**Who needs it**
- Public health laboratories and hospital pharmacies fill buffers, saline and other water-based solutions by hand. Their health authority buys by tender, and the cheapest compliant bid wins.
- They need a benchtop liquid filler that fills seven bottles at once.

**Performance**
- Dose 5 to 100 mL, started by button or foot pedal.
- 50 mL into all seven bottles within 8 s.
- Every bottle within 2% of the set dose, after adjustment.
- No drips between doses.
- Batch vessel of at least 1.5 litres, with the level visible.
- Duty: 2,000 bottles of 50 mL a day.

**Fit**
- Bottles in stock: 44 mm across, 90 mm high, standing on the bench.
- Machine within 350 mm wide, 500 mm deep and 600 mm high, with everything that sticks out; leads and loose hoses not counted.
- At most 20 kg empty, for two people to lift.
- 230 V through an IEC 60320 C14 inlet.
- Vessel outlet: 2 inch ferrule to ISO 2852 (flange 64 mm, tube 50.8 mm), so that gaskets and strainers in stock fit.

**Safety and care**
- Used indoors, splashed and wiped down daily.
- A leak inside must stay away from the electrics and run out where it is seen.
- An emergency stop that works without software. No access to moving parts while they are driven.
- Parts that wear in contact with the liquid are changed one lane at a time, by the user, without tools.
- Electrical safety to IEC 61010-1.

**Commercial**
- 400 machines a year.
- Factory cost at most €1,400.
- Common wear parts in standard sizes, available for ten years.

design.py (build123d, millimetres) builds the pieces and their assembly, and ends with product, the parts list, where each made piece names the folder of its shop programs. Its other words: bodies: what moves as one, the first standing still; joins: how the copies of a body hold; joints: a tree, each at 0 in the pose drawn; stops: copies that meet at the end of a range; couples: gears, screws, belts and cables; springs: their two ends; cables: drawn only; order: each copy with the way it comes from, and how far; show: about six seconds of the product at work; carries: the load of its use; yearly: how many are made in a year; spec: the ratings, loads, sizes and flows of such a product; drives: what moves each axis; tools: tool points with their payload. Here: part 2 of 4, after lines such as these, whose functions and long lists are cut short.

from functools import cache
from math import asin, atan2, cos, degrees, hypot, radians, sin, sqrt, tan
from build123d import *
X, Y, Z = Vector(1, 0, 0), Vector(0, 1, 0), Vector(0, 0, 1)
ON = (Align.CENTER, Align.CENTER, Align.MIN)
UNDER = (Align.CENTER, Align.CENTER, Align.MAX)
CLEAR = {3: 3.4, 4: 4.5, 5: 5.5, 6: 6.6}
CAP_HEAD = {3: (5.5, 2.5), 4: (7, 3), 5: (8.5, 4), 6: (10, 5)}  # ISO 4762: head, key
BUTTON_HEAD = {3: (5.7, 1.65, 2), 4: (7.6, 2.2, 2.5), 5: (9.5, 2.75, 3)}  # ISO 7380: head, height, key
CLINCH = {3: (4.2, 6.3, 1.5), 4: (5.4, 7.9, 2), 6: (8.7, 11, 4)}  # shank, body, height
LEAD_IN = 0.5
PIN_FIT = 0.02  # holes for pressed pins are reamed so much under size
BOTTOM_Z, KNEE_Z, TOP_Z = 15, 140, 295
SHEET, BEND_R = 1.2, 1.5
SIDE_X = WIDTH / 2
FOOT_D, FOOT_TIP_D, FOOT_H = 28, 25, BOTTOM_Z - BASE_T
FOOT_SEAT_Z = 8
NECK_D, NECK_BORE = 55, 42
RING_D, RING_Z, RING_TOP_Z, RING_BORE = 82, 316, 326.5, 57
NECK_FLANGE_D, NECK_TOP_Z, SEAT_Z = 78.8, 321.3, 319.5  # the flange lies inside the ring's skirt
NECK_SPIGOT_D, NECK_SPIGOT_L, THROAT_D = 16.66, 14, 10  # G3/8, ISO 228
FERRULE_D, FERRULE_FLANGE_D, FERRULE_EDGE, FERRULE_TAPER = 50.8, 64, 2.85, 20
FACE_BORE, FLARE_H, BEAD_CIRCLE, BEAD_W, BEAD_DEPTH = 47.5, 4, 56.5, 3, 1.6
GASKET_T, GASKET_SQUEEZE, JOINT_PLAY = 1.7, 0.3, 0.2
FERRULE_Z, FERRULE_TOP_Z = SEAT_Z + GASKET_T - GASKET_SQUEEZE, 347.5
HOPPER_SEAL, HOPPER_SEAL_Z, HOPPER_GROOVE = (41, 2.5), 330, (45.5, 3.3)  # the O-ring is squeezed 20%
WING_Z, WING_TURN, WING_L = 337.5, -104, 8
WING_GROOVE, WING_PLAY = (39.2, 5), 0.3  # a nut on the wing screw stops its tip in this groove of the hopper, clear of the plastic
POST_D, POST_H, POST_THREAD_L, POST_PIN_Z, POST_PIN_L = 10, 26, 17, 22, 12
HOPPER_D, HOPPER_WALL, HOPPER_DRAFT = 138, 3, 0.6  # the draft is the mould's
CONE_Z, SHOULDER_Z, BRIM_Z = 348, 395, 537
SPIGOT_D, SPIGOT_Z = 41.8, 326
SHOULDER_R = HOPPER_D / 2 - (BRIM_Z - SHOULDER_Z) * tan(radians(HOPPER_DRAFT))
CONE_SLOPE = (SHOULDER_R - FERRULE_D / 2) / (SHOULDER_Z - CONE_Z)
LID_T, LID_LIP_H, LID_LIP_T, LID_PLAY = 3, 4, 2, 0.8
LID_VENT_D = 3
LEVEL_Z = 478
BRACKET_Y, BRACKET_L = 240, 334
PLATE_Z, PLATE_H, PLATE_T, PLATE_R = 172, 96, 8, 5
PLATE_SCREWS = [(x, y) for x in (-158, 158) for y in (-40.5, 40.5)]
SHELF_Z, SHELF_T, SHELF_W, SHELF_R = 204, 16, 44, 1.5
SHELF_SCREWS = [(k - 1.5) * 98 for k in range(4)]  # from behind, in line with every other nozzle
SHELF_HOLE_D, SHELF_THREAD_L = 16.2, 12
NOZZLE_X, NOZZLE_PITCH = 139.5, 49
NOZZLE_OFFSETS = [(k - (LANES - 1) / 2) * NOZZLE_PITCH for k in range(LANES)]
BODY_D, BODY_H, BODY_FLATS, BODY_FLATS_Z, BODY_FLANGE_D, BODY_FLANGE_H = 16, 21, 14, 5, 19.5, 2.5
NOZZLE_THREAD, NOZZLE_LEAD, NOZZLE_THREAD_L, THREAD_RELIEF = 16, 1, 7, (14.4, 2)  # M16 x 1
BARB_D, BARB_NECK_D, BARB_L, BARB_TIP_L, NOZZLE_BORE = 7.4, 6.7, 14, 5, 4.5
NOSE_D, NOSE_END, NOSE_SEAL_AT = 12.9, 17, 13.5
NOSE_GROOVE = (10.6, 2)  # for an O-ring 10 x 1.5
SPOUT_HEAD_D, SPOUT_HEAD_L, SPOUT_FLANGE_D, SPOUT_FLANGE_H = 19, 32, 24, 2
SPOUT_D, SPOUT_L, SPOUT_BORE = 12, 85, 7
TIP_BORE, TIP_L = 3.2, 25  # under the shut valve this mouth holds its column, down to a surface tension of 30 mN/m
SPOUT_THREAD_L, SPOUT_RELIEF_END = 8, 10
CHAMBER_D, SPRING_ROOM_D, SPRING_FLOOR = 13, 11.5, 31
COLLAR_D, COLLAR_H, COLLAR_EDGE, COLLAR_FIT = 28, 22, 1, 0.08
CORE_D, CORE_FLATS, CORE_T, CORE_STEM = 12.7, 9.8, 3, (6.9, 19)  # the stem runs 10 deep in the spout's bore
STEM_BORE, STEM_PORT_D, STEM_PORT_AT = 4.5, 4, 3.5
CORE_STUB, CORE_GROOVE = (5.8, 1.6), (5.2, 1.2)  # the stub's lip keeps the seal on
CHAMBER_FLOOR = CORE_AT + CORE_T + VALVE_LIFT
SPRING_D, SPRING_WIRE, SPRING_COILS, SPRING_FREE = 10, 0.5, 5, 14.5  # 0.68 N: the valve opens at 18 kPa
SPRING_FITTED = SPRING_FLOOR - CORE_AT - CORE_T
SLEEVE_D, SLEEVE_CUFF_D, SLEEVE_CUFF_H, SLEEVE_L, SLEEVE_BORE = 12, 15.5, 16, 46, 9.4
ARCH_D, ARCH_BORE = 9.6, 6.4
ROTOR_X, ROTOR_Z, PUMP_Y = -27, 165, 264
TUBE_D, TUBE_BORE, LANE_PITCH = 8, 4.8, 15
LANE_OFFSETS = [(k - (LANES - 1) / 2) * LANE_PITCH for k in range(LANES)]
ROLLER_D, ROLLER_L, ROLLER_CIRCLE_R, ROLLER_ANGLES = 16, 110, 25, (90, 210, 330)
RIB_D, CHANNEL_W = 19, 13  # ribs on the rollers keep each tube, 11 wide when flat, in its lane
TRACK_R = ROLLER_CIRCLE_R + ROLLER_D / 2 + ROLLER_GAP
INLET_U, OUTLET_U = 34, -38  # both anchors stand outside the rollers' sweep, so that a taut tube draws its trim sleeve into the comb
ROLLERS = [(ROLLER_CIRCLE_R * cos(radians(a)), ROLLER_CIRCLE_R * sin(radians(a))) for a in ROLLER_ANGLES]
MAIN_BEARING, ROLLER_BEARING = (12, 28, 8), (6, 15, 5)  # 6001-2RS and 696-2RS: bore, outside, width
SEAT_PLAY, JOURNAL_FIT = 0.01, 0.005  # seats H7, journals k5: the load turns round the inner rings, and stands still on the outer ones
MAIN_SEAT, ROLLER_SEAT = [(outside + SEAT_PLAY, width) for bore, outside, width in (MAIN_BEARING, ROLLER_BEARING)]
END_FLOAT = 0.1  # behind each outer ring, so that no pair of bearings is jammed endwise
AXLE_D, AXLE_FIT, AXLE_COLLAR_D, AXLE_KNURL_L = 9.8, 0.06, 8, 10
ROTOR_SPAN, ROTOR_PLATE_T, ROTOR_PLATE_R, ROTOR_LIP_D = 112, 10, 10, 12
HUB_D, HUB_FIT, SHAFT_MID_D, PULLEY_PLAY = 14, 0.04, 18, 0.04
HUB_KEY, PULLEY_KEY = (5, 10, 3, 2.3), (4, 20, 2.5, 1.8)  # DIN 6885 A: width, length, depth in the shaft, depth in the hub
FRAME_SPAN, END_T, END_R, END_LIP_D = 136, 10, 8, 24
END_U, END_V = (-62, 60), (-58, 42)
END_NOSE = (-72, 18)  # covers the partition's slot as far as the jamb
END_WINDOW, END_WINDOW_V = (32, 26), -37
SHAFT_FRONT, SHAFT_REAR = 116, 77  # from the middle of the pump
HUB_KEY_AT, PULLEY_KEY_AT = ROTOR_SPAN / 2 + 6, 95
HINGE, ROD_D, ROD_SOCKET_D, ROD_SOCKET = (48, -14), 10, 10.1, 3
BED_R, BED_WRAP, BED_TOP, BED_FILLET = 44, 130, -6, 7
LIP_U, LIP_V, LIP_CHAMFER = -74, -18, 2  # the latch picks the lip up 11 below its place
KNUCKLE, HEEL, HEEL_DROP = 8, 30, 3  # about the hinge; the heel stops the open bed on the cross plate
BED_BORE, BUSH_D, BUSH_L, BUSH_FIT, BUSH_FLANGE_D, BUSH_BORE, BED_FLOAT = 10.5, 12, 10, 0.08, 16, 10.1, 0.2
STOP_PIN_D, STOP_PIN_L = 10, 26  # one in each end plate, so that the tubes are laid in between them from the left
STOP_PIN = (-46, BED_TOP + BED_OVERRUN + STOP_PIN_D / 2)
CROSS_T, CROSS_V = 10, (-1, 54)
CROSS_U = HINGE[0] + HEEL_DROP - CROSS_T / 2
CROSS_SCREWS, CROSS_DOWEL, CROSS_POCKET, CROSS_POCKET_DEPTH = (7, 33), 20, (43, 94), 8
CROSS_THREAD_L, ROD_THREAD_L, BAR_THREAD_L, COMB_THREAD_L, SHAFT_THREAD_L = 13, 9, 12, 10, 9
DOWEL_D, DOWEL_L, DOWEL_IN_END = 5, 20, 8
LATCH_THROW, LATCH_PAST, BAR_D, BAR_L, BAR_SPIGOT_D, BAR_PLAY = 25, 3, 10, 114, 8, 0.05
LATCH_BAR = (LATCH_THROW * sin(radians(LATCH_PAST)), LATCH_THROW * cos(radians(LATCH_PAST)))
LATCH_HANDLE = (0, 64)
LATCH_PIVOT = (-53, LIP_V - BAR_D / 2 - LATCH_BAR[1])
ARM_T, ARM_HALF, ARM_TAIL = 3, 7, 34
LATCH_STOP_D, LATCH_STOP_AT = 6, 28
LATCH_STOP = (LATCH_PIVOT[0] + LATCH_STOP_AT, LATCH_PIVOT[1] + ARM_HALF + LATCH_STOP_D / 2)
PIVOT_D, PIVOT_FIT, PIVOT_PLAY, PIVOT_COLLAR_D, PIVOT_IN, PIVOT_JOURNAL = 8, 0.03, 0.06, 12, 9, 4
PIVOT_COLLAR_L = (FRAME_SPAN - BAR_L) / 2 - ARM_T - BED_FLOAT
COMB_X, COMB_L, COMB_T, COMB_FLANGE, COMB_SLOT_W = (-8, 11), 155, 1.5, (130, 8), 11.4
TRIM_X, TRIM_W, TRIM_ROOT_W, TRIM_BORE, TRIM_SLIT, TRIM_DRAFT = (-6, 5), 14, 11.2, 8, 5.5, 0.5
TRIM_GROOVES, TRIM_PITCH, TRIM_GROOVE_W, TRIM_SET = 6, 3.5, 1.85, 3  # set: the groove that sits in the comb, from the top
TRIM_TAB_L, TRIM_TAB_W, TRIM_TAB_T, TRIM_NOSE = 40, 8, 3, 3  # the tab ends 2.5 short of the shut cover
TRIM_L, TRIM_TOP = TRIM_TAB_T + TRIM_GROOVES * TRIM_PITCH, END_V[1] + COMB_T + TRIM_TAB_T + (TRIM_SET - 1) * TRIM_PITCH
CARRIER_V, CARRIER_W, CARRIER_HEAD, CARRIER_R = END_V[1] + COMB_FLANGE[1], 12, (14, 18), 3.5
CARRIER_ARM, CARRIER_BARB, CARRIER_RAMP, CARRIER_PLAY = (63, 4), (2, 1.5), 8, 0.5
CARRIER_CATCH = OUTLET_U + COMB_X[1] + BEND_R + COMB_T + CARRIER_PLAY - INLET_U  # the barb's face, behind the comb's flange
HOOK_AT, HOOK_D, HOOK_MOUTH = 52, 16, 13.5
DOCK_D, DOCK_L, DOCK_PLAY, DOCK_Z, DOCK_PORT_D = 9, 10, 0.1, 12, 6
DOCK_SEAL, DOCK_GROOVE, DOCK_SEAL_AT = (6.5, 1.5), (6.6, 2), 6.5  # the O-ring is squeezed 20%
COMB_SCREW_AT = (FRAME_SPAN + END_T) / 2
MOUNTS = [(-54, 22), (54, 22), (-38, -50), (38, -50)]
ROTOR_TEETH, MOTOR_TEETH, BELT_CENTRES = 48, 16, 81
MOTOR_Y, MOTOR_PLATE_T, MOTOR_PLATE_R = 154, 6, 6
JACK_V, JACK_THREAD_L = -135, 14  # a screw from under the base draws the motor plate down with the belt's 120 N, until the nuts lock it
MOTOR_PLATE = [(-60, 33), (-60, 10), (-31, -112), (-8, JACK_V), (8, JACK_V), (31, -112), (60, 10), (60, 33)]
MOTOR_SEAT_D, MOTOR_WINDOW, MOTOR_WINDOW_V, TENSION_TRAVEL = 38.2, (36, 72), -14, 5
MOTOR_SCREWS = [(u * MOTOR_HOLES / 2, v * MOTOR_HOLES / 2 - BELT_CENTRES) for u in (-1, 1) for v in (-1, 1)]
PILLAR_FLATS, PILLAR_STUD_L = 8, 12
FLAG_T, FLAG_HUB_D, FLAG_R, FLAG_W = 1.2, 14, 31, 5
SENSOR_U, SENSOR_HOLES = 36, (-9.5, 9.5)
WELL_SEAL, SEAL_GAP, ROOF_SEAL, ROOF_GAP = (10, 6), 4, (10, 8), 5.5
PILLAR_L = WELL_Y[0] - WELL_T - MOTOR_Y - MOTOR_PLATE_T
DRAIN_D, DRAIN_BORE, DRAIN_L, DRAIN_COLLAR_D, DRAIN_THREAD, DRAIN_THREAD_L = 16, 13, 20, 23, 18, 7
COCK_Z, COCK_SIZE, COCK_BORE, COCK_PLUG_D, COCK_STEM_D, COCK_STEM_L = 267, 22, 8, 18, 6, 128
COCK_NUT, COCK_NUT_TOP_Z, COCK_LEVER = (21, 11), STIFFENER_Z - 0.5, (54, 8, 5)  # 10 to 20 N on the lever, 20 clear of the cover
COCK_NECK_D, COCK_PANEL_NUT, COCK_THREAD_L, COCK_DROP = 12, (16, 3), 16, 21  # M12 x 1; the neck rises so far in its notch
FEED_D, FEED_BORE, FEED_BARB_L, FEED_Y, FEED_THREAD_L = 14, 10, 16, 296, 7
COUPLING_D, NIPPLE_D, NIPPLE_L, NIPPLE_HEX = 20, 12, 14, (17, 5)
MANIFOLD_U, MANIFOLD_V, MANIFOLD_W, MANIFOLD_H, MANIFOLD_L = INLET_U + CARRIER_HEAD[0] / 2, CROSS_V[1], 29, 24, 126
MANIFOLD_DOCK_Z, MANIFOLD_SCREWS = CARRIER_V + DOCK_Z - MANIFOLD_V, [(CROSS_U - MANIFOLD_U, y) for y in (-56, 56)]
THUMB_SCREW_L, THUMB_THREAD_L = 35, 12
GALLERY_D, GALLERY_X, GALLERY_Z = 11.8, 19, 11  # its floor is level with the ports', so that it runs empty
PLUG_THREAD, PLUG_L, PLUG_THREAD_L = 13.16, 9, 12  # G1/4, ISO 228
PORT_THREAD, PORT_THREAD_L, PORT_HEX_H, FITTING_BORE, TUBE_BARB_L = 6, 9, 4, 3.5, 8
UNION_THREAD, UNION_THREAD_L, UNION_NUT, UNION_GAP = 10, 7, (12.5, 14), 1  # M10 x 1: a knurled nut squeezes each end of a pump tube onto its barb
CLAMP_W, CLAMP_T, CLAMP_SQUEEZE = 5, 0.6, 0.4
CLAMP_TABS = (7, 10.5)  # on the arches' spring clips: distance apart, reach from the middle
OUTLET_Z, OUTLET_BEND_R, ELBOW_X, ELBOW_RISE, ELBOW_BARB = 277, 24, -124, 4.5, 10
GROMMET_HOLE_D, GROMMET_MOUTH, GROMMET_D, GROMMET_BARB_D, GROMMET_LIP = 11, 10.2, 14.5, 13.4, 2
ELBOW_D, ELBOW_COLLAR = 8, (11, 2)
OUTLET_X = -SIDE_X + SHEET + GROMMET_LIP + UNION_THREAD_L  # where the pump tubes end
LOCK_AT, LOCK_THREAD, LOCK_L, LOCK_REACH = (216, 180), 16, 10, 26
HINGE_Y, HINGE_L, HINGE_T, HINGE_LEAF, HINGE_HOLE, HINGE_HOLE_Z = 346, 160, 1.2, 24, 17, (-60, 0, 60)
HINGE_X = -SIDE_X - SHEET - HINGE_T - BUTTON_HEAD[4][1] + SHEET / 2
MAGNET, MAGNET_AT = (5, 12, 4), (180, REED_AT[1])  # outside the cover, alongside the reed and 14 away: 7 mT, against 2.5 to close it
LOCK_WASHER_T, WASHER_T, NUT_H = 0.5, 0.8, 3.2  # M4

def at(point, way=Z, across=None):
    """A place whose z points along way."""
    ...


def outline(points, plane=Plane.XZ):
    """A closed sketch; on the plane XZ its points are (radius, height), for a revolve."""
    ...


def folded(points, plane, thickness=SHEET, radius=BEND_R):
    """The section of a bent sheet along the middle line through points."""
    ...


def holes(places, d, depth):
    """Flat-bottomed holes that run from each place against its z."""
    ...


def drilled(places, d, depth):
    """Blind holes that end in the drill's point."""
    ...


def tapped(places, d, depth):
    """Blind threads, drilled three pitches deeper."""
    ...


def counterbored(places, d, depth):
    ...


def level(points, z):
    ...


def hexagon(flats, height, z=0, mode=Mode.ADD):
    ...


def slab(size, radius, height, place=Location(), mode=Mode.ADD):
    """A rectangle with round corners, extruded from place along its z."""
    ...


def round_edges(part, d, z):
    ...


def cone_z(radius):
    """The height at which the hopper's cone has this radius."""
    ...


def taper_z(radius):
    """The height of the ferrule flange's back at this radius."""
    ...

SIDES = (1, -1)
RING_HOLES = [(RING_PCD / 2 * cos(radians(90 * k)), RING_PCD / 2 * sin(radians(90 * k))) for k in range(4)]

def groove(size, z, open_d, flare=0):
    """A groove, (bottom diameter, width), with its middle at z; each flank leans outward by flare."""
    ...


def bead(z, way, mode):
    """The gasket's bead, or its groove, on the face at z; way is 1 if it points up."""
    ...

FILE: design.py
def make_ferrule():
    """The hopper's cone rests in its mouth, and the hopper's spigot seals in its bore."""
    tube, flange, bore = FERRULE_D / 2, FERRULE_FLANGE_D / 2, NECK_BORE / 2
    mouth = tube + (FERRULE_TOP_Z - CONE_Z) * CONE_SLOPE
    section = [(bore, FERRULE_Z + FLARE_H), (FACE_BORE / 2, FERRULE_Z), (flange, FERRULE_Z), (flange, taper_z(flange)), (tube, taper_z(tube)),
               (tube, FERRULE_TOP_Z), (mouth, FERRULE_TOP_Z), (bore, cone_z(bore))]
    with BuildPart() as ferrule:
        revolve(outline([(r, z - FERRULE_Z) for r, z in section]), Axis.Z)
        bead(0, 1, Mode.SUBTRACT)
        groove(HOPPER_GROOVE, HOPPER_SEAL_Z - FERRULE_Z, NECK_BORE)
        holes([at((tube, 0, WING_Z - FERRULE_Z), X)], 4, tube)
    return ferrule.part


def make_clamp_ring():
    """Its cone draws the ferrule onto the gasket until the ring lands on the neck's flange."""
    skirt, recess, bore = (NECK_FLANGE_D + JOINT_PLAY) / 2, (FERRULE_FLANGE_D + JOINT_PLAY) / 2, RING_BORE / 2
    section = [(skirt, RING_Z), (RING_D / 2, RING_Z), (RING_D / 2, RING_TOP_Z), (bore, RING_TOP_Z), (bore, taper_z(bore)),
               (recess, taper_z(recess)), (recess, NECK_TOP_Z), (skirt, NECK_TOP_Z)]
    with BuildPart() as ring:
        revolve(outline([(r, z - RING_Z) for r, z in section]), Axis.Z)
        chamfer(round_edges(ring, RING_D, RING_TOP_Z - RING_Z), LEAD_IN)
        holes(level(RING_HOLES, RING_TOP_Z - RING_Z), CLEAR[4], RING_TOP_Z - NECK_TOP_Z)
    return ring.part


def make_thumb_post():
    """A tall hand screw in the clamp ring, with a cross pin to turn it by, which passes under the hopper's cone."""
    with BuildPart() as post:
        Cylinder(POST_D / 2, POST_H, align=ON)
        Cylinder(2, POST_THREAD_L, align=UNDER)
        chamfer(round_edges(post, POST_D, POST_H) + round_edges(post, 4, -POST_THREAD_L), LEAD_IN)
        holes([at((POST_D / 2, 0, POST_PIN_Z), X)], 3 - PIN_FIT, POST_D)
    return post.part


def hopper_line(wall=0):
    """The hopper's outside, or its inside, from the spigot's end up to the brim."""
    draft, root = tan(radians(HOPPER_DRAFT)), cone_z(SPIGOT_D / 2)
    rise = wall * tan(atan2(CONE_SLOPE, 1) / 2)
    points = [(SPIGOT_D / 2 - (root - SPIGOT_Z) * draft, SPIGOT_Z), (SPIGOT_D / 2, root + rise), (SHOULDER_R, SHOULDER_Z + rise), (HOPPER_D / 2, BRIM_Z)]
    return [(r - wall, z - SPIGOT_Z) for r, z in points]


def make_hopper():
    outside, inside = hopper_line(), hopper_line(HOPPER_WALL)
    with BuildPart() as hopper:
        revolve(outline(outside + inside[::-1]), Axis.Z)
        fillet(round_edges(hopper, 2 * outside[2][0], outside[2][1]), 5)
        fillet(round_edges(hopper, 2 * inside[2][0], inside[2][1]), 2)
        chamfer(round_edges(hopper, 2 * outside[0][0], 0), 1)
        groove(WING_GROOVE, WING_Z - SPIGOT_Z, SPIGOT_D, flare=0.2)
        fillet([e for side in SIDES for e in round_edges(hopper, WING_GROOVE[0], WING_Z - SPIGOT_Z + side * WING_GROOVE[1] / 2)], 0.7)
    return hopper.part


def make_hopper_lid():
    """Lies loose on the brim, centred by its lip; air follows the liquid through the vent."""
    lip, draft = HOPPER_D / 2 - HOPPER_WALL - LID_PLAY, 0.1
    with BuildPart() as lid:
        revolve(outline([(LID_VENT_D / 2, 0), (lip - LID_LIP_T, 0), (lip - LID_LIP_T + draft, -LID_LIP_H), (lip - draft, -LID_LIP_H), (lip, 0),
                         (HOPPER_D / 2 + draft, 0), (HOPPER_D / 2, LID_T), (LID_VENT_D / 2 + draft, LID_T)]), Axis.Z)
        fillet(round_edges(lid, HOPPER_D, LID_T) + round_edges(lid, 2 * (lip - LID_LIP_T), 0) + round_edges(lid, 2 * lip, 0), LID_PLAY)
    return lid.part


def make_liquid():
    """What the machine fills."""
    inside = hopper_line(HOPPER_WALL + 0.05)
    height = LEVEL_Z - SPIGOT_Z
    surface = inside[2][0] + (height - inside[2][1]) * tan(radians(HOPPER_DRAFT))
    with BuildPart() as liquid:
        revolve(outline([(0, 0), *inside[:3], (surface, height), (0, height)]), Axis.Z)
        fillet(round_edges(liquid, 2 * inside[2][0], inside[2][1]), 2)
    return liquid.part


def make_manifold():
    """A straight gallery, open at both ends for a brush, with a dock for each carrier; its origin is the middle of its front's lower edge"""
    docks, feed = [at((0, y, MANIFOLD_DOCK_Z), -X) for y in LANE_OFFSETS], level([(GALLERY_X, FEED_Y - PUMP_Y)], MANIFOLD_H)
    with BuildPart() as manifold:
        slab((MANIFOLD_W, MANIFOLD_L), 1, MANIFOLD_H, Pos(MANIFOLD_W / 2, 0))
        ends = [at((GALLERY_X, side * MANIFOLD_L / 2, GALLERY_Z), side * Y) for side in SIDES]
        holes(ends[:1], GALLERY_D, MANIFOLD_L)
        holes(ends, PLUG_THREAD, PLUG_THREAD_L)
        holes(feed, GALLERY_D, MANIFOLD_H - GALLERY_Z)
        holes(feed, PLUG_THREAD, FEED_THREAD_L + 2)
        holes(docks, DOCK_D, DOCK_L + LEAD_IN)
        chamfer(manifold.faces().sort_by(Axis.X)[0].edges().filter_by(GeomType.CIRCLE), 2 * LEAD_IN)
        holes(docks, DOCK_PORT_D, GALLERY_X)
        holes(level(MANIFOLD_SCREWS, MANIFOLD_H), CLEAR[4], MANIFOLD_H)
    return manifold.part


# ================================================================ bracket and nozzles
def make_back_plate():
    with BuildPart() as plate:
        slab((BRACKET_L, PLATE_H), PLATE_R, PLATE_T)
        chamfer(plate.edges().group_by(Axis.Z)[-1], 1)
        holes(level(PLATE_SCREWS, PLATE_T), CLEAR[5], PLATE_T)
        counterbored([at((x, SHELF_Z - SHELF_T / 2 - PLATE_Z, 0), -Z) for x in SHELF_SCREWS], 5, PLATE_T)
    return plate.part


def make_shelf():
    """Its origin is the middle of its top's rear edge."""
    with BuildPart() as shelf:
        slab((BRACKET_L - 2, SHELF_W), SHELF_R, -SHELF_T, Pos(0, -SHELF_W / 2))
        holes(level([(x, SIDE_X + PLATE_T - NOZZLE_X) for x in NOZZLE_OFFSETS], 0), SHELF_HOLE_D, SHELF_T)
        tapped([at((x, 0, -SHELF_T / 2), Y) for x in SHELF_SCREWS], 5, SHELF_THREAD_L)
    return shelf.part


def make_nozzle_body():
    """The upper half: barb, hexagon, flange, shank through the shelf, thread, and the nose that is the valve's seat."""
    shank, barb, neck, tip = BODY_D / 2, BARB_D / 2, BARB_NECK_D / 2, BODY_H + BARB_L
    thread_end, seat = -SHELF_T - NOZZLE_THREAD_L, -SHELF_T - NOSE_END
    with BuildPart() as body:
        revolve(outline([(NOZZLE_BORE / 2, seat), (NOSE_D / 2, seat), (NOSE_D / 2, thread_end), (shank, thread_end), (shank, 0), (BODY_FLANGE_D / 2, 0),
                         (BODY_FLANGE_D / 2, BODY_FLANGE_H), (shank, BODY_FLANGE_H), (shank, BODY_H), (neck, BODY_H),
                         (neck, tip - BARB_TIP_L), (barb, tip - BARB_TIP_L),
                         (barb, tip - BARB_TIP_L + 1), (neck - 0.2, tip), (NOZZLE_BORE / 2, tip)]), Axis.Z)
        chamfer(round_edges(body, NOSE_D, seat) + round_edges(body, BODY_FLANGE_D, BODY_FLANGE_H) + round_edges(body, BODY_D, BODY_H), LEAD_IN)
        chamfer(round_edges(body, BODY_D, thread_end), 0.8)
        groove(NOSE_GROOVE, -SHELF_T - NOSE_SEAL_AT, NOSE_D)
        groove(THREAD_RELIEF, -SHELF_T + THREAD_RELIEF[1], BODY_D)
        with Locations((0, 0, BODY_FLATS_Z)), PolarLocations(BODY_FLATS / 2 + 2, 6):
            Box(4, BODY_D, BODY_H, align=ON, mode=Mode.SUBTRACT)
    return body.part


def make_nozzle_spout():
    """The lower half: it screws onto the body, clamps the shelf, and houses the valve."""
    head, flange, below = (SPOUT_HEAD_D + COLLAR_FIT) / 2, SPOUT_FLANGE_D / 2, -SPOUT_HEAD_L - SPOUT_FLANGE_H
    with BuildPart() as spout:
        revolve(outline([(NOZZLE_THREAD / 2, 0), (head, 0), (head, -SPOUT_HEAD_L), (flange, -SPOUT_HEAD_L),
                         (flange, below), (SPOUT_D / 2, below), (SPOUT_D / 2, -SPOUT_L),
                         (TIP_BORE / 2, -SPOUT_L), (TIP_BORE / 2, -SPRING_FLOOR), (SPRING_ROOM_D / 2, -SPRING_FLOOR), (SPRING_ROOM_D / 2, -CHAMBER_FLOOR),
                         (CHAMBER_D / 2, -CHAMBER_FLOOR), (CHAMBER_D / 2, -SPOUT_RELIEF_END), (NOZZLE_THREAD / 2, -SPOUT_RELIEF_END)]), Axis.Z)
        drilled([Location()], SPOUT_BORE, SPOUT_L - TIP_L)
        chamfer(round_edges(spout, SPOUT_D, -SPOUT_L) + round_edges(spout, SPOUT_FLANGE_D, below) + round_edges(spout, CHAMBER_D, -SPOUT_RELIEF_END), LEAD_IN)
        chamfer(round_edges(spout, 2 * head, 0), 0.3)
    return spout.part


def ring_piece(outside, bore, length, edge=0):
    with BuildPart() as ring:
        Cylinder(outside / 2, length, align=ON)
        if edge:
            chamfer(ring.edges().filter_by(GeomType.CIRCLE), edge)
        Cylinder(bore / 2, length, align=ON, mode=Mode.SUBTRACT)
    return ring.part


def make_collar():
    """The grip by which the spout is screwed on; it is pressed over a knurl on the spout's head."""
    with BuildPart() as collar:
        add(ring_piece(COLLAR_D, SPOUT_HEAD_D, COLLAR_H, COLLAR_EDGE))
        chamfer(round_edges(collar, SPOUT_HEAD_D, 0), LEAD_IN)
    return collar.part


def make_valve_core():
    """Its hollow stem guides it; the liquid passes the head's four flats and enters the stem by two ports; the stub carries the seal"""
    with BuildPart() as core:
        Cylinder(CORE_D / 2, CORE_T, align=UNDER)
        Box(CORE_FLATS, CORE_FLATS, CORE_T, align=UNDER, mode=Mode.INTERSECT)
        Cylinder(CORE_STUB[0] / 2, CORE_STUB[1], align=ON)
        groove(CORE_GROOVE, CORE_GROOVE[1] / 2, CORE_STUB[0])
        Cylinder(CORE_STEM[0] / 2, CORE_T + CORE_STEM[1], align=UNDER)
        chamfer(round_edges(core, CORE_STEM[0], -CORE_T - CORE_STEM[1]), LEAD_IN)
        drilled([at((0, 0, -CORE_T - CORE_STEM[1]), -Z)], STEM_BORE, CORE_STEM[1] - STEM_PORT_AT + STEM_PORT_D / 2)
        holes([at((CORE_STEM[0] / 2, 0, -CORE_T - STEM_PORT_AT), X)], STEM_PORT_D, CORE_STEM[0])
    return core.part


def make_valve_spring():
    return ring_piece(SPRING_D, SPRING_D - 2 * SPRING_WIRE, SPRING_FITTED)


def make_sleeve():
    """Squeezes the arch onto the barb and keeps it from kinking."""
    bore, cuff, top = SLEEVE_BORE / 2, SLEEVE_CUFF_D / 2, SLEEVE_D / 2
    with BuildPart() as sleeve:
        revolve(outline([(bore, 0), (cuff, 0), (cuff, SLEEVE_CUFF_H - 1), (top + 0.6, SLEEVE_CUFF_H), (top, SLEEVE_L), (bore, SLEEVE_L)]), Axis.Z)
    return sleeve.part


# ================================================================ pump
def make_rear_end_plate():
    """Its inner face is z = 0."""
    (u0, u1), (v0, v1), (nose_u, nose_v) = END_U, END_V, END_NOSE
    with BuildPart() as plate:
        with BuildSketch() as side_view:
            Polygon((u0, v0), (u1, v0), (u1, v1), (u0, v1), (nose_u, nose_v), (nose_u, -nose_v), align=None)
            fillet(side_view.vertices(), END_R)
        extrude(amount=-END_T)
        slab(END_WINDOW, END_R, -END_T, Pos(0, END_WINDOW_V), Mode.SUBTRACT)
        holes([Location()], *MAIN_SEAT)
        chamfer(round_edges(plate, MAIN_SEAT[0], 0), LEAD_IN)
        holes([Location()], END_LIP_D, END_T)
        holes(level([HINGE], 0), ROD_SOCKET_D, ROD_SOCKET)
        counterbored([at((*HINGE, -END_T), -Z)], 4, END_T)
        holes(level([STOP_PIN], 0), STOP_PIN_D - PIN_FIT, END_T)
        counterbored([at((CROSS_U, v, -END_T), -Z) for v in CROSS_SCREWS], 5, END_T)
        holes(level([(CROSS_U, CROSS_DOWEL)], 0), DOWEL_D, END_T)
        holes(level([LATCH_STOP], 0), LATCH_STOP_D - PIN_FIT, END_T)
        holes(level([LATCH_PIVOT], 0), PIVOT_D, END_T)
        holes(level(MOUNTS, 0), 5, END_T)
        tapped([at((OUTLET_U, v1, -END_T / 2), Y)], 4, COMB_THREAD_L)
    return plate.part


def make_front_end_plate():
    with BuildPart() as plate:
        add(make_rear_end_plate())
        mirror(about=Plane.XY, mode=Mode.REPLACE)
    return plate.part


def make_cross_plate():
    """Sets the end plates' distance, keeps them square, and carries the manifold; its smooth face leads a new tube down behind the rotor."""
    with BuildPart() as plate:
        with Locations((0, sum(CROSS_V) / 2)):
            Box(CROSS_T, CROSS_V[1] - CROSS_V[0], FRAME_SPAN)
        slab(CROSS_POCKET, END_R, -CROSS_POCKET_DEPTH, at((CROSS_T / 2, sum(CROSS_V) / 2, 0), X), Mode.SUBTRACT)
        tapped([at((0, CROSS_V[1], y), Y) for _, y in MANIFOLD_SCREWS], 4, THUMB_THREAD_L)
        for side in SIDES:
            tapped([at((0, v, side * FRAME_SPAN / 2), side * Z) for v in CROSS_SCREWS], 5, CROSS_THREAD_L)
            drilled([at((0, CROSS_DOWEL, side * FRAME_SPAN / 2), side * Z)], DOWEL_D - PIN_FIT, DOWEL_L - DOWEL_IN_END + 1)
    return plate.part


def make_frame_rod():
    """The bed's hinge pin."""
    length = FRAME_SPAN + 2 * ROD_SOCKET
    with BuildPart() as rod:
        Cylinder(ROD_D / 2, length)
        chamfer(rod.edges().filter_by(GeomType.CIRCLE), LEAD_IN)
        tapped([at((0, 0, side * length / 2), side * Z) for side in SIDES], 4, ROD_THREAD_L)
    return rod.part

def make_pump_bed():
    """The track against which the rollers close the tubes, with a knuckle and heel on the right and the latch's lip on the left.
    At each end the track flares on a radius into the bed's top, so that no edge lies within a tube's thickness of the rollers."""
    end = radians(BED_WRAP / 2)
    track_u, track_v = TRACK_R * sin(end), -TRACK_R * cos(end)
    flare_r = (BED_TOP - track_v) / (1 - cos(end))
    mouth = track_u + flare_r * sin(end)
    hinge_u, hinge_v = HINGE
    heel_v = hinge_v - KNUCKLE
    left, right = (-sqrt(BED_R**2 - LIP_V**2), LIP_V), (sqrt(BED_R**2 - heel_v**2), heel_v)
    with BuildPart() as bed:
        with BuildSketch() as section:
            with BuildLine():
                ThreePointArc((-track_u, track_v), (0, -TRACK_R), (track_u, track_v))
                for side in SIDES:
                    RadiusArc((side * track_u, track_v), (side * mouth, BED_TOP), side * flare_r)
                Polyline((mouth, BED_TOP), (hinge_u + KNUCKLE, BED_TOP), (hinge_u + KNUCKLE, hinge_v - HEEL_DROP),
                         (hinge_u + HEEL, hinge_v - HEEL_DROP), (hinge_u + HEEL, heel_v), right)
                ThreePointArc(right, (0, -BED_R), left)
                Polyline(left, (LIP_U + LIP_CHAMFER, LIP_V), (LIP_U, LIP_V + LIP_CHAMFER), (LIP_U, BED_TOP), (-mouth, BED_TOP))
            make_face()
            fillet([section.vertices().sort_by_distance((*corner, 0))[0] for corner in (left, right)], BED_FILLET)
        extrude(amount=ROLLER_L / 2, both=True)
        holes(level([HINGE], ROLLER_L / 2), BED_BORE, ROLLER_L)
        holes([at((*HINGE, side * ROLLER_L / 2), side * Z) for side in SIDES], BUSH_D, BUSH_L + 1)
        chamfer([e for side in SIDES for e in round_edges(bed, BUSH_D, side * ROLLER_L / 2)], LEAD_IN)
    return bed.part


def make_bed_bush():
    """Its long flange centres the bed between the end plates, and keeps the bush from creeping out."""
    flange_l = (FRAME_SPAN - ROLLER_L) / 2 - BED_FLOAT
    with BuildPart() as bush:
        Cylinder(BUSH_FLANGE_D / 2, flange_l, align=ON)
        Cylinder((BUSH_D + BUSH_FIT) / 2, BUSH_L, align=UNDER)
        chamfer(round_edges(bush, BUSH_D + BUSH_FIT, -BUSH_L), 0.3)
        holes(level([(0, 0)], flange_l), BUSH_BORE, flange_l + BUSH_L)
    return bush.part


def make_latch_arm():
    """Shut, its notch lies on the stop pin; open, its tail lies on a dowel."""
    notch = STOP_PIN[0] - STOP_PIN_D / 2 - LATCH_PIVOT[0]
    bar, pin, top = LATCH_THROW, STOP_PIN[1] - LATCH_PIVOT[1], LATCH_HANDLE[1] + ARM_HALF + 1
    with BuildPart() as arm:
        with BuildSketch() as side_view:
            Polygon((-ARM_HALF, -ARM_TAIL), (ARM_HALF, -ARM_TAIL), (ARM_HALF, bar - 13), (ARM_HALF + 2, bar - 6), (ARM_HALF + 2, bar + 6), (notch, pin - 8),
                    (notch, pin + 7), (ARM_HALF, pin + 12), (ARM_HALF, top), (-ARM_HALF, top), align=None)
            fillet(side_view.vertices(), 3)
        extrude(amount=ARM_T)
        holes(level([(0, 0)], ARM_T), PIVOT_D, ARM_T)
        holes(level([LATCH_BAR, LATCH_HANDLE], ARM_T), BAR_SPIGOT_D, ARM_T)
    return arm.part


def make_latch_bar():
    """One lifts the bed's lip, the other is the handle."""
    length = BAR_L + 2 * (ARM_T - 0.2)
    with BuildPart() as bar:
        Cylinder(BAR_D / 2, BAR_L)
        Cylinder((BAR_SPIGOT_D - BAR_PLAY) / 2, length)
        chamfer([e for side in SIDES for e in round_edges(bar, BAR_SPIGOT_D - BAR_PLAY, side * length / 2)], 0.3)
        tapped([at((0, 0, side * length / 2), side * Z) for side in SIDES], 5, BAR_THREAD_L)
    return bar.part


def make_latch_pivot():
    """Pressed into the end plate up to its collar."""
    with BuildPart() as pivot:
        Cylinder((PIVOT_D + PIVOT_FIT) / 2, PIVOT_IN, align=ON)
        Cylinder(PIVOT_COLLAR_D / 2, PIVOT_COLLAR_L, align=UNDER)
        Cylinder((PIVOT_D - PIVOT_PLAY) / 2, PIVOT_COLLAR_L + PIVOT_JOURNAL, align=UNDER)
        chamfer(pivot.edges().group_by(Axis.Z)[0] + pivot.edges().group_by(Axis.Z)[-1], LEAD_IN)
    return pivot.part


def make_tube_comb():
    """An angle over the outlet side: the trim sleeves slide into slots that face the cover, and the carriers catch behind its flange."""
    (front, back), (flange_l, flange_h), half = COMB_X, COMB_FLANGE, COMB_T / 2
    with BuildPart() as comb:
        with BuildSketch() as plan:
            with Locations((front, 0)):
                Rectangle(back - front, COMB_L, align=(Align.MIN, Align.CENTER))
            with Locations(*[(front, y) for y in LANE_OFFSETS]):
                Rectangle(TRIM_X[1] - front, COMB_SLOT_W, align=(Align.MIN, Align.CENTER), mode=Mode.SUBTRACT)
            fillet(plan.vertices().group_by(Axis.X)[0], 1.5)
        extrude(amount=COMB_T)
        flange = back + BEND_R + half
        extrude(folded([(back - 1, half), (flange, half), (flange, flange_h)], Plane.XZ, COMB_T), flange_l / 2, both=True)
        holes(level([(0, side * COMB_SCREW_AT) for side in SIDES], COMB_T), CLEAR[4], COMB_T)
    return comb.part


def make_trim_sleeve():
    """Clipped onto the tube under its stop, it slides freely into the comb by its tab; the groove chosen sets the tube's stretch.
    Its flat flanks key it, the tube's pull seats it, and the shut cover keeps it in. Its top is z = 0."""
    (front, back), draft = TRIM_X, TRIM_L * tan(radians(TRIM_DRAFT))
    flank = [(0, TRIM_ROOT_W / 2), (-TRIM_TAB_L, TRIM_TAB_W / 2)]
    with BuildPart() as sleeve:
        extrude(outline([(front, 0), (front + draft, -TRIM_L), (back - draft, -TRIM_L), (back, 0)]), TRIM_W / 2, both=True)
        with BuildSketch() as tab:
            Polygon(*flank, *[(x, -y) for x, y in flank[::-1]], align=None)
            fillet(tab.vertices().group_by(Axis.X)[0], 1)
        extrude(amount=-TRIM_TAB_T, taper=TRIM_DRAFT)
        with BuildSketch(Plane.XY.offset(-TRIM_TAB_T)), Locations((TRIM_NOSE / 2 + 0.5 - TRIM_TAB_L, 0)):
            RectangleRounded(TRIM_NOSE, TRIM_TAB_W - 1, 1)
        extrude(amount=-TRIM_NOSE, taper=TRIM_DRAFT)
        with Locations(*[(0, side * TRIM_W / 2, -TRIM_TAB_T - k * TRIM_PITCH) for side in SIDES for k in range(TRIM_GROOVES)]):
            Box(TRIM_W, TRIM_W - TRIM_ROOT_W, TRIM_GROOVE_W, align=UNDER, mode=Mode.SUBTRACT)
        with Locations((0, 0, -TRIM_L)):
            Cone(TRIM_BORE / 2 + draft, TRIM_BORE / 2, TRIM_L, align=ON, mode=Mode.SUBTRACT)
        slit = TRIM_SLIT / 2
        extrude(outline([(slit, 0), (-slit, 0), (-slit - draft, -TRIM_L), (slit + draft, -TRIM_L)], Plane.YZ), back, dir=X, mode=Mode.SUBTRACT)
    return sleeve.part


def make_tube_carrier():
    """Its head takes the tube's fitting from below, and its spigot docks in the manifold. Its arm reaches left over the rotor and catches
    behind the comb's flange, where the rollers' drag presses it down; a finger in the hook lifts it and draws it out. Its origin is the port."""
    (head_l, head_h), (arm_l, arm_t), (barb_l, barb_h) = CARRIER_HEAD, CARRIER_ARM, CARRIER_BARB
    dock, port = at((head_l / 2, 0, DOCK_Z), X), at((0, 0, 0), -Z)
    with BuildPart() as carrier:
        with BuildSketch(Plane.XZ) as side_view:
            Rectangle(head_l, head_h, align=(Align.CENTER, Align.MIN))
            Rectangle(arm_l, arm_t, align=(Align.MAX, Align.MIN))
            with Locations((-HOOK_AT, arm_t + HOOK_D / 2)):
                Circle(HOOK_D / 2 + arm_t)
                Circle(HOOK_D / 2, mode=Mode.SUBTRACT)
            with Locations((-HOOK_AT, arm_t)):
                Rectangle(HOOK_D, HOOK_MOUTH, align=(Align.MAX, Align.MIN), mode=Mode.SUBTRACT)
            fillet([v for v in side_view.vertices() if abs(v.Y - arm_t) < 0.01 and v.X > 1 - HOOK_AT], CARRIER_R)
            with Locations((CARRIER_CATCH, 0)):
                Polygon((0, 0), (0, -barb_h), (barb_l, -barb_h), (barb_l + CARRIER_RAMP, 0), align=None)
        extrude(amount=CARRIER_W / 2, both=True)
        with Locations(dock):
            Cylinder((DOCK_D - DOCK_PLAY) / 2, DOCK_L, align=ON)
        chamfer(carrier.edges().group_by(Axis.X)[-1], LEAD_IN)
        add(dock * Pos(0, 0, DOCK_SEAL_AT - DOCK_GROOVE[1] / 2) * ring_piece(DOCK_D, *DOCK_GROOVE), mode=Mode.SUBTRACT)
        tapped([port], PORT_THREAD, PORT_THREAD_L + 1)
        drilled([dock * Pos(0, 0, DOCK_L)], FITTING_BORE, DOCK_L + head_l / 2)
    return carrier.part


def key_seat(key, d, z):
    width, length, depth, _ = key
    with BuildSketch(Plane((0, d / 2 - depth, z), x_dir=Z, z_dir=Y)) as seat:
        SlotOverall(length, width)
    extrude(seat.sketch, d, mode=Mode.SUBTRACT)


def keyway(key, d, length, z=0):
    with Locations((0, 0, z)):
        Box(key[0], d / 2 + key[3], length, align=(Align.CENTER, Align.MIN, Align.MIN), mode=Mode.SUBTRACT)


def make_rotor_shaft():
    """Its origin is the middle of the pump, its z points to the pulley."""
    seat, hub, middle = (MAIN_BEARING[0] + JOURNAL_FIT) / 2, (HUB_D + HUB_FIT) / 2, SHAFT_MID_D / 2
    end, inner, outer, seat_end = (MAIN_BEARING[0] - PULLEY_PLAY) / 2, ROTOR_SPAN / 2, FRAME_SPAN / 2 - END_FLOAT, FRAME_SPAN / 2 + END_T
    with BuildPart() as shaft:
        revolve(outline([(0, -SHAFT_REAR), (seat, -SHAFT_REAR), (seat, -outer), (hub, -outer), (hub, -inner), (middle, -inner), (middle, inner), (hub, inner),
                         (hub, outer), (seat, outer), (seat, seat_end), (end, seat_end), (end, SHAFT_FRONT), (0, SHAFT_FRONT)]), Axis.Z)
        chamfer(round_edges(shaft, 2 * seat, -SHAFT_REAR) + round_edges(shaft, 2 * end, SHAFT_FRONT), LEAD_IN)
        chamfer(round_edges(shaft, 2 * hub, outer) + round_edges(shaft, 2 * hub, -outer), 0.3)
        for side in SIDES:
            key_seat(HUB_KEY, HUB_D, side * HUB_KEY_AT)
        key_seat(PULLEY_KEY, MAIN_BEARING[0], PULLEY_KEY_AT)
        tapped([Pos(0, 0, SHAFT_FRONT)], 4, SHAFT_THREAD_L)
    return shaft.part


def make_rotor_plate():
    """Its inner face, with the rollers' bearing seats, is z = 0."""
    with BuildPart() as plate:
        with BuildSketch():
            Polygon(*ROLLERS, align=None)
            offset(amount=ROTOR_PLATE_R)
        extrude(amount=ROTOR_PLATE_T)
        holes(level([(0, 0)], ROTOR_PLATE_T), HUB_D, ROTOR_PLATE_T)
        holes([at((u, v, 0), -Z) for u, v in ROLLERS], *ROLLER_SEAT)
        chamfer(round_edges(plate, ROLLER_SEAT[0], 0) + round_edges(plate, HUB_D, 0), LEAD_IN)
        holes(level(ROLLERS, ROTOR_PLATE_T), ROTOR_LIP_D, ROTOR_PLATE_T)
        keyway(HUB_KEY, HUB_D, ROTOR_PLATE_T)
    return plate.part


def make_roller_axle():
    """A knurl at its front end keeps the sleeve from creeping."""
    length = ROTOR_SPAN + 2 * ROLLER_BEARING[2]
    with BuildPart() as axle:
        Cylinder((AXLE_D + AXLE_FIT) / 2, ROLLER_L)
        chamfer(axle.edges().filter_by(GeomType.CIRCLE), LEAD_IN)
        Cylinder(AXLE_COLLAR_D / 2, ROTOR_SPAN - 2 * END_FLOAT)
        Cylinder((ROLLER_BEARING[0] + JOURNAL_FIT) / 2, length)
        chamfer(axle.edges().group_by(Axis.Z)[0] + axle.edges().group_by(Axis.Z)[-1], 0.3)
    return axle.part


def make_roller_sleeve():
    """It has a channel for each tube."""
    with BuildPart() as sleeve:
        add(ring_piece(RIB_D, AXLE_D, ROLLER_L, LEAD_IN))
        for lane in LANE_OFFSETS:
            groove((ROLLER_D, CHANNEL_W), ROLLER_L / 2 + lane, RIB_D)
    return sleeve.part


def make_motor_plate():
    """Slides on its slots to tension the belt; the face toward the pump is z = 0."""
    with BuildPart() as plate:
        with BuildSketch() as front_view:
            Polygon(*MOTOR_PLATE, align=None)
            fillet(front_view.vertices(), MOTOR_PLATE_R)
            with Locations((0, MOTOR_WINDOW_V)):
                SlotOverall(*MOTOR_WINDOW[::-1], rotation=90, mode=Mode.SUBTRACT)
            with Locations(*MOUNTS):
                SlotCenterToCenter(TENSION_TRAVEL, CLEAR[5], rotation=90, mode=Mode.SUBTRACT)
        extrude(amount=MOTOR_PLATE_T)
        holes(level([(0, -BELT_CENTRES)], MOTOR_PLATE_T), MOTOR_SEAT_D, MOTOR_PLATE_T)
        chamfer(round_edges(plate, MOTOR_SEAT_D, MOTOR_PLATE_T), LEAD_IN)
        holes(level(MOTOR_SCREWS, MOTOR_PLATE_T), 5, MOTOR_PLATE_T)
        holes(level([(SENSOR_U, v) for v in SENSOR_HOLES], MOTOR_PLATE_T), 3, MOTOR_PLATE_T)
        tapped([at((0, JACK_V, MOTOR_PLATE_T / 2), -Y)], 3, JACK_THREAD_L)
    return plate.part


def make_home_flag():
    with BuildPart() as flag:
        with BuildSketch():
            Circle(FLAG_HUB_D / 2)
            Rectangle(FLAG_R, FLAG_W, align=(Align.MIN, Align.CENTER))
            Circle(CLEAR[4] / 2, mode=Mode.SUBTRACT)
        extrude(amount=FLAG_T)
    return flag.part


# ================================================================ bought parts: standard hardware
@cache
def make_cap_screw(d, length):
    head, key = CAP_HEAD[d]
    with BuildPart() as screw:
        Cylinder(head / 2, d, align=ON)
        Cylinder(d / 2, length, align=UNDER)
        chamfer(round_edges(screw, d, -length) + round_edges(screw, head, d), d / 10)
        hexagon(key, d, 0.45 * d, Mode.SUBTRACT)
    return screw.part


@cache
def make_button_screw(d, length):
    head, height, key = BUTTON_HEAD[d]
    with BuildPart() as screw:
        with BuildSketch(Plane.XZ):
            with BuildLine():
                Polyline((0.7 * key, height), (0, height), (0, -length), (0.4 * d, -length), (d / 2, 0.1 * d - length),
                         (d / 2, 0), (head / 2, 0), (head / 2, 0.15 * height))
                RadiusArc((head / 2, 0.15 * height), (0.7 * key, height), -0.6 * head)
            make_face()
        revolve(axis=Axis.Z)
        hexagon(key, height, 0.4 * height, Mode.SUBTRACT)
    return screw.part


@cache
def make_set_screw(d, length):
    with BuildPart() as screw:
        Cylinder(d / 2, length, align=UNDER)
        chamfer(round_edges(screw, d, -length), 0.12 * d)
        hexagon(d / 2, d, -0.39 * length, Mode.SUBTRACT)
    return screw.part


@cache
def make_nut(d, flats, height):
    with BuildPart() as nut:
        hexagon(flats, height)
        holes(level([(0, 0)], height), d, height)
    return nut.part


def make_lock_nut():
    """ISO 10511 M4, with its nylon ring."""
    with BuildPart() as nut:
        hexagon(7, NUT_H)
        Cylinder(3.2, 5, align=ON)
        holes(level([(0, 0)], 5), 4, 5)
    return nut.part


def make_flange_nut():
    """DIN 6923 M5."""
    with BuildPart() as nut:
        Cylinder(5.9, 1, align=ON)
        hexagon(8, 5)
        holes(level([(0, 0)], 5), 5, 5)
    return nut.part


def make_pillar():
    """A hexagon standoff with an M5 stud at each end."""
    with BuildPart() as pillar:
        with Locations((0, 0, -PILLAR_STUD_L)):
            Cylinder(2.5, PILLAR_L + 2 * PILLAR_STUD_L, align=ON)
        chamfer(pillar.edges().filter_by(GeomType.CIRCLE), LEAD_IN)
        hexagon(PILLAR_FLATS, PILLAR_L)
    return pillar.part


def make_thumb_screw():
    """A knurled screw M4 with a collar, as DIN 464."""
    with BuildPart() as screw:
        revolve(outline([(0, -THUMB_SCREW_L), (2, -THUMB_SCREW_L), (2, 0), (4, 0), (4, 6), (8, 6), (8, 9.5), (0, 9.5)]), Axis.Z)
        chamfer(round_edges(screw, 4, -THUMB_SCREW_L) + round_edges(screw, 16, 6) + round_edges(screw, 16, 9.5), 0.4)
    return screw.part


@cache
def make_clinch_nut(d):
    shank, body, height = CLINCH[d]
    with BuildPart() as nut:
        Cylinder(body / 2, height, align=ON)
        Cylinder(shank / 2, 0.9, align=UNDER)
        holes(level([(0, 0)], height), d, height + 1)
    return nut.part


@cache
def make_pin(d, length):
    with BuildPart() as pin:
        Cylinder(d / 2, length, align=ON)
        chamfer(pin.edges().filter_by(GeomType.CIRCLE), d / 10)
    return pin.part


def make_key(key):
    """DIN 6885 A, lying on y = 0."""
    with BuildPart() as part:
        with BuildSketch(Plane((0, 0, 0), x_dir=Z, z_dir=Y)):
            SlotOverall(key[1], key[0])
        extrude(amount=key[0])
    return part.part


def make_o_ring(bore, cord):
    with BuildPart() as ring:
        Torus((bore + cord) / 2, cord / 2)
    return ring.part


def make_bearing_ring(size, outer):
    bore, outside, width = size
    split = bore + 0.32 * (outside - bore)
    return ring_piece(outside, split + 0.2, width, 0.3) if outer else ring_piece(split, bore, width)


def make_foot():
    with BuildPart() as foot:
        revolve(outline([(3.2, FOOT_H), (FOOT_D / 2, FOOT_H), (FOOT_TIP_D / 2, 0), (7, 0), (7, FOOT_SEAT_Z), (3.2, FOOT_SEAT_Z)]), Axis.Z)
        fillet(round_edges(foot, FOOT_TIP_D, 0), 2)
    return foot.part


def make_wing_screw():
    """DIN 316 M4."""
    with BuildPart() as screw:
        Cylinder(2, WING_L, align=UNDER)
        Cone(4, 3.2, 5.5, align=ON)
        with BuildSketch(Plane.XZ):
            Polygon((-3, 0.5), (3, 0.5), (9, 4.5), (5, 8), (2, 4.5), (-2, 4.5), (-5, 8), (-9, 4.5), align=None)
            with Locations((-6.5, 7), (6.5, 7)):
                Circle(3.5)
        extrude(amount=1, both=True)
    return screw.part


def make_cover_magnet():
    with BuildPart() as magnet:
        Box(*MAGNET, align=ON)
    return magnet.part


def make_cover_lock():
    """The housing of a quarter-turn lock; the cover's outside is z = 0."""
    with BuildPart() as lock:
        Cylinder(10.5, 2, align=ON)
        chamfer(round_edges(lock, 21, 2), 1)
        Cylinder(LOCK_THREAD / 2, LOCK_L, align=UNDER)
        holes(level([(0, 0)], 2), 8.1, LOCK_L + 2)
    return lock.part


def make_lock_knob():
    with BuildPart() as knob:
        with Locations((0, 0, 2.1)):
            Cylinder(7, 3, align=ON)
            Cylinder(4, LOCK_L + 2.2, align=UNDER)
            Box(5, 5, LOCK_L + 4.2, align=UNDER)
        slab((26, 5), 2, 10, Pos(0, 0, 2.1))
    return knob.part


def make_lock_tongue():
    """Cranked, so that it reaches behind the wall."""
    wall, back = -2 * SHEET, -LOCK_L - 0.1
    with BuildPart() as tongue:
        extrude(outline([(7, back), (-13, back), (-15.5, wall), (-LOCK_REACH, wall), (-LOCK_REACH, wall - 2),
                         (-17, wall - 2), (-14.5, back - 2), (7, back - 2)]), 6, both=True)
        Box(5, 5, 3 * LOCK_L, mode=Mode.SUBTRACT)
    return tongue.part


def make_hinge_leaf(on_wall):
    """A piano hinge about z, whose wall leaf is cranked by the cover's thickness; x points into the cabinet."""
    way, seat = (1, -SIDE_X - HINGE_X) if on_wall else (-1, -SIDE_X - SHEET - HINGE_X)
    knuckle = HINGE_L / 5
    with BuildPart() as leaf:
        with Locations((seat - HINGE_T / 2, way * (HINGE_LEAF + 2.8) / 2)):
            Box(HINGE_T, HINGE_LEAF - 2.8, HINGE_L)
        for z in (-2, 0, 2) if on_wall else (-1, 1):
            with BuildSketch(Plane.XY.offset(z * knuckle)):
                Circle(2.5)
                Polygon(*[(0, 0), (seat, 0), (seat, way * 3), (seat - HINGE_T, way * 3)][::way], align=None)
            extrude(amount=knuckle / 2 - 0.1, both=True)
        Cylinder(1.25 if on_wall else 1.3, HINGE_L, mode=Mode.ADD if on_wall else Mode.SUBTRACT)
        holes([at((seat, way * HINGE_HOLE, z), X) for z in HINGE_HOLE_Z], CLEAR[4], HINGE_T)
    return leaf.part


# ================================================================ bought parts: the liquid's path
def make_strainer_gasket():
    """A bead on each face; its woven mesh is drawn as a coarse grid"""
    with BuildPart() as gasket:
        add(ring_piece(FERRULE_FLANGE_D - 1, FACE_BORE, GASKET_T))
        bead(0, -1, Mode.ADD)
        bead(GASKET_T, 1, Mode.ADD)
        with BuildSketch(Plane.XY.offset(GASKET_T / 2)):
            Circle(FACE_BORE / 2 + 1)
            with Locations(*[(4 * i, 4 * j) for i in range(-5, 6) for j in range(-5, 6) if hypot(i, j) < 5.2]):
                Rectangle(3, 3, mode=Mode.SUBTRACT)
        extrude(amount=0.2, both=True)
    return gasket.part


def barb(place, length, neck, crest):
    """A hose barb from place along its z."""
    with Locations(place):
        Cylinder(neck / 2, length - BARB_TIP_L, align=ON)
    with Locations(place * Pos(0, 0, length - BARB_TIP_L)):
        Cone(crest / 2, crest / 2 - 0.6, BARB_TIP_L, align=ON)


def make_feed_cock():
    """An angle ball valve about its origin: a swivel nut with a flat seal above, a barb to the rear, and to the left a long neck,
    which two nuts clamp in the wall."""
    half, top, seal = COCK_SIZE / 2, COCK_NUT_TOP_Z - COCK_Z, TOP_Z - NECK_SPIGOT_L - COCK_Z
    with BuildPart() as cock:
        Box(COCK_SIZE, COCK_SIZE, COCK_SIZE)
        fillet(cock.edges().filter_by(Axis.X), 4)
        Cylinder(NECK_SPIGOT_D / 2, seal, align=ON)
        hexagon(*COCK_NUT, top - COCK_NUT[1])
        barb(at((0, half, 0), Y), FEED_BARB_L, FEED_BORE + 0.2, FEED_BORE + 1)
        with Locations(at((0, 0, 0), -X)):
            Cylinder(COCK_NECK_D / 2, COCK_STEM_L, align=ON)
            Cylinder(COCK_STEM_D / 2, COCK_STEM_L, align=ON, mode=Mode.SUBTRACT)
        Sphere(COCK_PLUG_D / 2, mode=Mode.SUBTRACT)
        holes([Pos(0, 0, top)], NECK_SPIGOT_D, top - seal)
        holes([Pos(0, 0, top)], COCK_BORE, top)
        holes([at((0, half + FEED_BARB_L, 0), Y)], COCK_BORE, half + FEED_BARB_L)
    return cock.part


def make_cock_lever():
    """Ball, stem and lever; it is open when the lever hangs down, across the pump's cover, which so opens only with the cock shut."""
    length, width, thick = COCK_LEVER
    with BuildPart() as lever:
        Sphere(COCK_PLUG_D / 2)
        with Locations(at((0, 0, 0), -X)):
            Cylinder(COCK_STEM_D / 2, COCK_STEM_L + thick, align=ON)
        with BuildSketch(Plane.YZ.offset(-COCK_STEM_L - 1)):
            with Locations((0, (width - length) / 2)):
                SlotOverall(length, width, rotation=90)
        extrude(amount=-thick)
        holes([at(way * COCK_PLUG_D / 2, way) for way in (Y, Z)], COCK_BORE, (COCK_PLUG_D + COCK_BORE) / 2)
    return lever.part


def make_feed_nipple():
    """The quick coupling's male half; its sealing face is z = 0."""
    top = NIPPLE_HEX[1] + NIPPLE_L
    with BuildPart() as nipple:
        Cylinder(PLUG_THREAD / 2, FEED_THREAD_L, align=UNDER)
        Cylinder(NIPPLE_D / 2, top, align=ON)
        chamfer(round_edges(nipple, NIPPLE_D, top), 1)
        hexagon(*NIPPLE_HEX)
        holes([Pos(0, 0, top)], COCK_BORE, top + FEED_THREAD_L)
    return nipple.part


def make_feed_coupling():
    """Its female half, an elbow with the thumb latch toward the cover; latch and O-ring are inside"""
    foot, corner = NIPPLE_HEX[1], COCK_Z - ROTOR_Z - MANIFOLD_V - MANIFOLD_H
    with BuildPart() as coupling:
        with Locations((0, 0, foot)):
            Cylinder(COUPLING_D / 2, corner - foot + FEED_D / 2, align=ON)
        with Locations((-COUPLING_D / 2, 0, foot + 5)):
            Box(6, 10, 7)
        barb(at((0, 0, corner), -Y), COUPLING_D / 2 + FEED_BARB_L, FEED_BORE + 0.2, FEED_BORE + 1)
        holes([at((0, 0, foot), -Z)], NIPPLE_D, NIPPLE_L)
        holes([at((0, 0, foot), -Z)], COCK_BORE + 1, corner - foot + COCK_BORE / 2 + 0.5)
        holes([at((0, -COUPLING_D / 2 - FEED_BARB_L, corner), -Y)], COCK_BORE, COUPLING_D / 2 + FEED_BARB_L)
    return coupling.part


@cache
def make_ear_clamp(hose_d):
    """Closed on its hose, with the ear toward +x."""
    bore = hose_d - CLAMP_SQUEEZE
    with BuildPart() as clamp:
        Cylinder(bore / 2 + CLAMP_T, CLAMP_W, align=ON)
        Box(bore / 2 + 3, 3, CLAMP_W, align=(Align.MIN, Align.CENTER, Align.MIN))
        Cylinder(bore / 2, CLAMP_W, align=ON, mode=Mode.SUBTRACT)
    return clamp.part


def make_spring_clip():
    """Closed on an arch, with two tabs toward +x; finger and thumb press them together to open it."""
    bore, (apart, reach) = ARCH_D - CLAMP_SQUEEZE, CLAMP_TABS
    with BuildPart() as clip:
        Cylinder(bore / 2 + CLAMP_T, CLAMP_W, align=ON)
        with Locations(*[(0, side * apart / 2, 0) for side in SIDES]):
            Box(reach, CLAMP_T, CLAMP_W, align=(Align.MIN, Align.CENTER, Align.MIN))
        Cylinder(bore / 2, CLAMP_W, align=ON, mode=Mode.SUBTRACT)
    return clip.part


def union_end(place):
    """The thread for a union nut and the barb for a pump tube, from place along its z."""
    with Locations(place):
        Cylinder(UNION_THREAD / 2, UNION_THREAD_L, align=ON)
    barb(place * Pos(0, 0, UNION_THREAD_L), TUBE_BARB_L, TUBE_BORE + 0.2, TUBE_BORE + 0.8)


def make_union_nut():
    """Turned by hand; its cone squeezes the tube onto the barb. Its open end is z = 0."""
    (outside, length), thread, nose = UNION_NUT, UNION_THREAD / 2, (TUBE_D - CLAMP_SQUEEZE) / 2
    with BuildPart() as nut:
        revolve(outline([(thread, 0), (outside / 2, 0), (outside / 2, length - 3), (nose + 1, length), (nose, length), (nose, length - 4),
                         (thread, UNION_THREAD_L + 1)]), Axis.Z)
        with PolarLocations(outside / 2, 16):
            Box(0.6, 0.6, length, rotation=(0, 0, 45), align=ON, mode=Mode.SUBTRACT)
    return nut.part


def make_port_barb():
    """Its sealing face is z = 0, its thread points up."""
    with BuildPart() as port:
        Cylinder(PORT_THREAD / 2, PORT_THREAD_L, align=ON)
        hexagon(11, -PORT_HEX_H)
        union_end(at((0, 0, -PORT_HEX_H), -Z))
        holes(level([(0, 0)], PORT_THREAD_L), FITTING_BORE, PORT_THREAD_L + PORT_HEX_H + UNION_THREAD_L + TUBE_BARB_L)
    return port.part


def make_gallery_plug():
    """Its knurled head is turned by hand."""
    with BuildPart() as plug:
        Cylinder(9, 5, align=ON)
        chamfer(round_edges(plug, 18, 5), LEAD_IN)
        Cylinder(PLUG_THREAD / 2, PLUG_L, align=UNDER)
    return plug.part


def make_grommet():
    """The wall lies between z = 0 and -SHEET."""
    bore, waist = (ELBOW_D - 0.3) / 2, GROMMET_HOLE_D / 2
    with BuildPart() as grommet:
        revolve(outline([(bore, GROMMET_LIP), (GROMMET_D / 2 - 0.8, GROMMET_LIP), (GROMMET_D / 2, GROMMET_LIP - 0.8),
                         (GROMMET_D / 2, 0), (waist, 0), (waist, -SHEET),
                         (GROMMET_BARB_D / 2, -SHEET), (waist - 0.3, -SHEET - GROMMET_LIP), (bore, -SHEET - GROMMET_LIP)]), Axis.Z)
    return grommet.part


def make_elbow():
    """Its origin is the corner; one leg lies in the grommet between a collar and the union's thread, the other takes the arch."""
    (collar_d, collar_t), collar, shoulder = ELBOW_COLLAR, -SIDE_X - GROMMET_LIP - ELBOW_X, OUTLET_X - ELBOW_X
    top, end, inside = ELBOW_RISE + ELBOW_BARB, shoulder + TUBE_BARB_L, shoulder - UNION_THREAD_L
    with BuildPart() as elbow:
        revolve(outline([(0, 0), (0, ELBOW_D / 2), (collar - collar_t, ELBOW_D / 2), (collar - collar_t, collar_d / 2), (collar, collar_d / 2),
                         (collar, ELBOW_D / 2), (inside, ELBOW_D / 2), (inside, 0)]), Axis.X)
        union_end(at((inside, 0, 0), X))
        Cylinder(ARCH_D / 2, 2 * ELBOW_RISE)
        barb(Pos(0, 0, ELBOW_RISE), ELBOW_BARB, ARCH_BORE + 0.2, ARCH_BORE + 0.8)
        holes(level([(0, 0)], top), NOZZLE_BORE, top + 2.5)
        holes([at((end, 0, 0), X)], FITTING_BORE, end)
    return elbow.part


def make_drain():
    """A weld-on nipple for a hose to a pail; its nut holds the foot of the left wall on its collar, against the seal."""
    shoulder = SEAL_GAP + DRAIN_THREAD_L
    with BuildPart() as drain:
        Cylinder(DRAIN_COLLAR_D / 2, SEAL_GAP, align=ON)
        Cylinder(DRAIN_THREAD / 2, shoulder, align=ON)
        barb(Pos(0, 0, shoulder), DRAIN_L, DRAIN_D, DRAIN_D + 1)
        holes([Pos(0, 0, shoulder + DRAIN_L)], DRAIN_BORE, shoulder + DRAIN_L)
    return drain.part
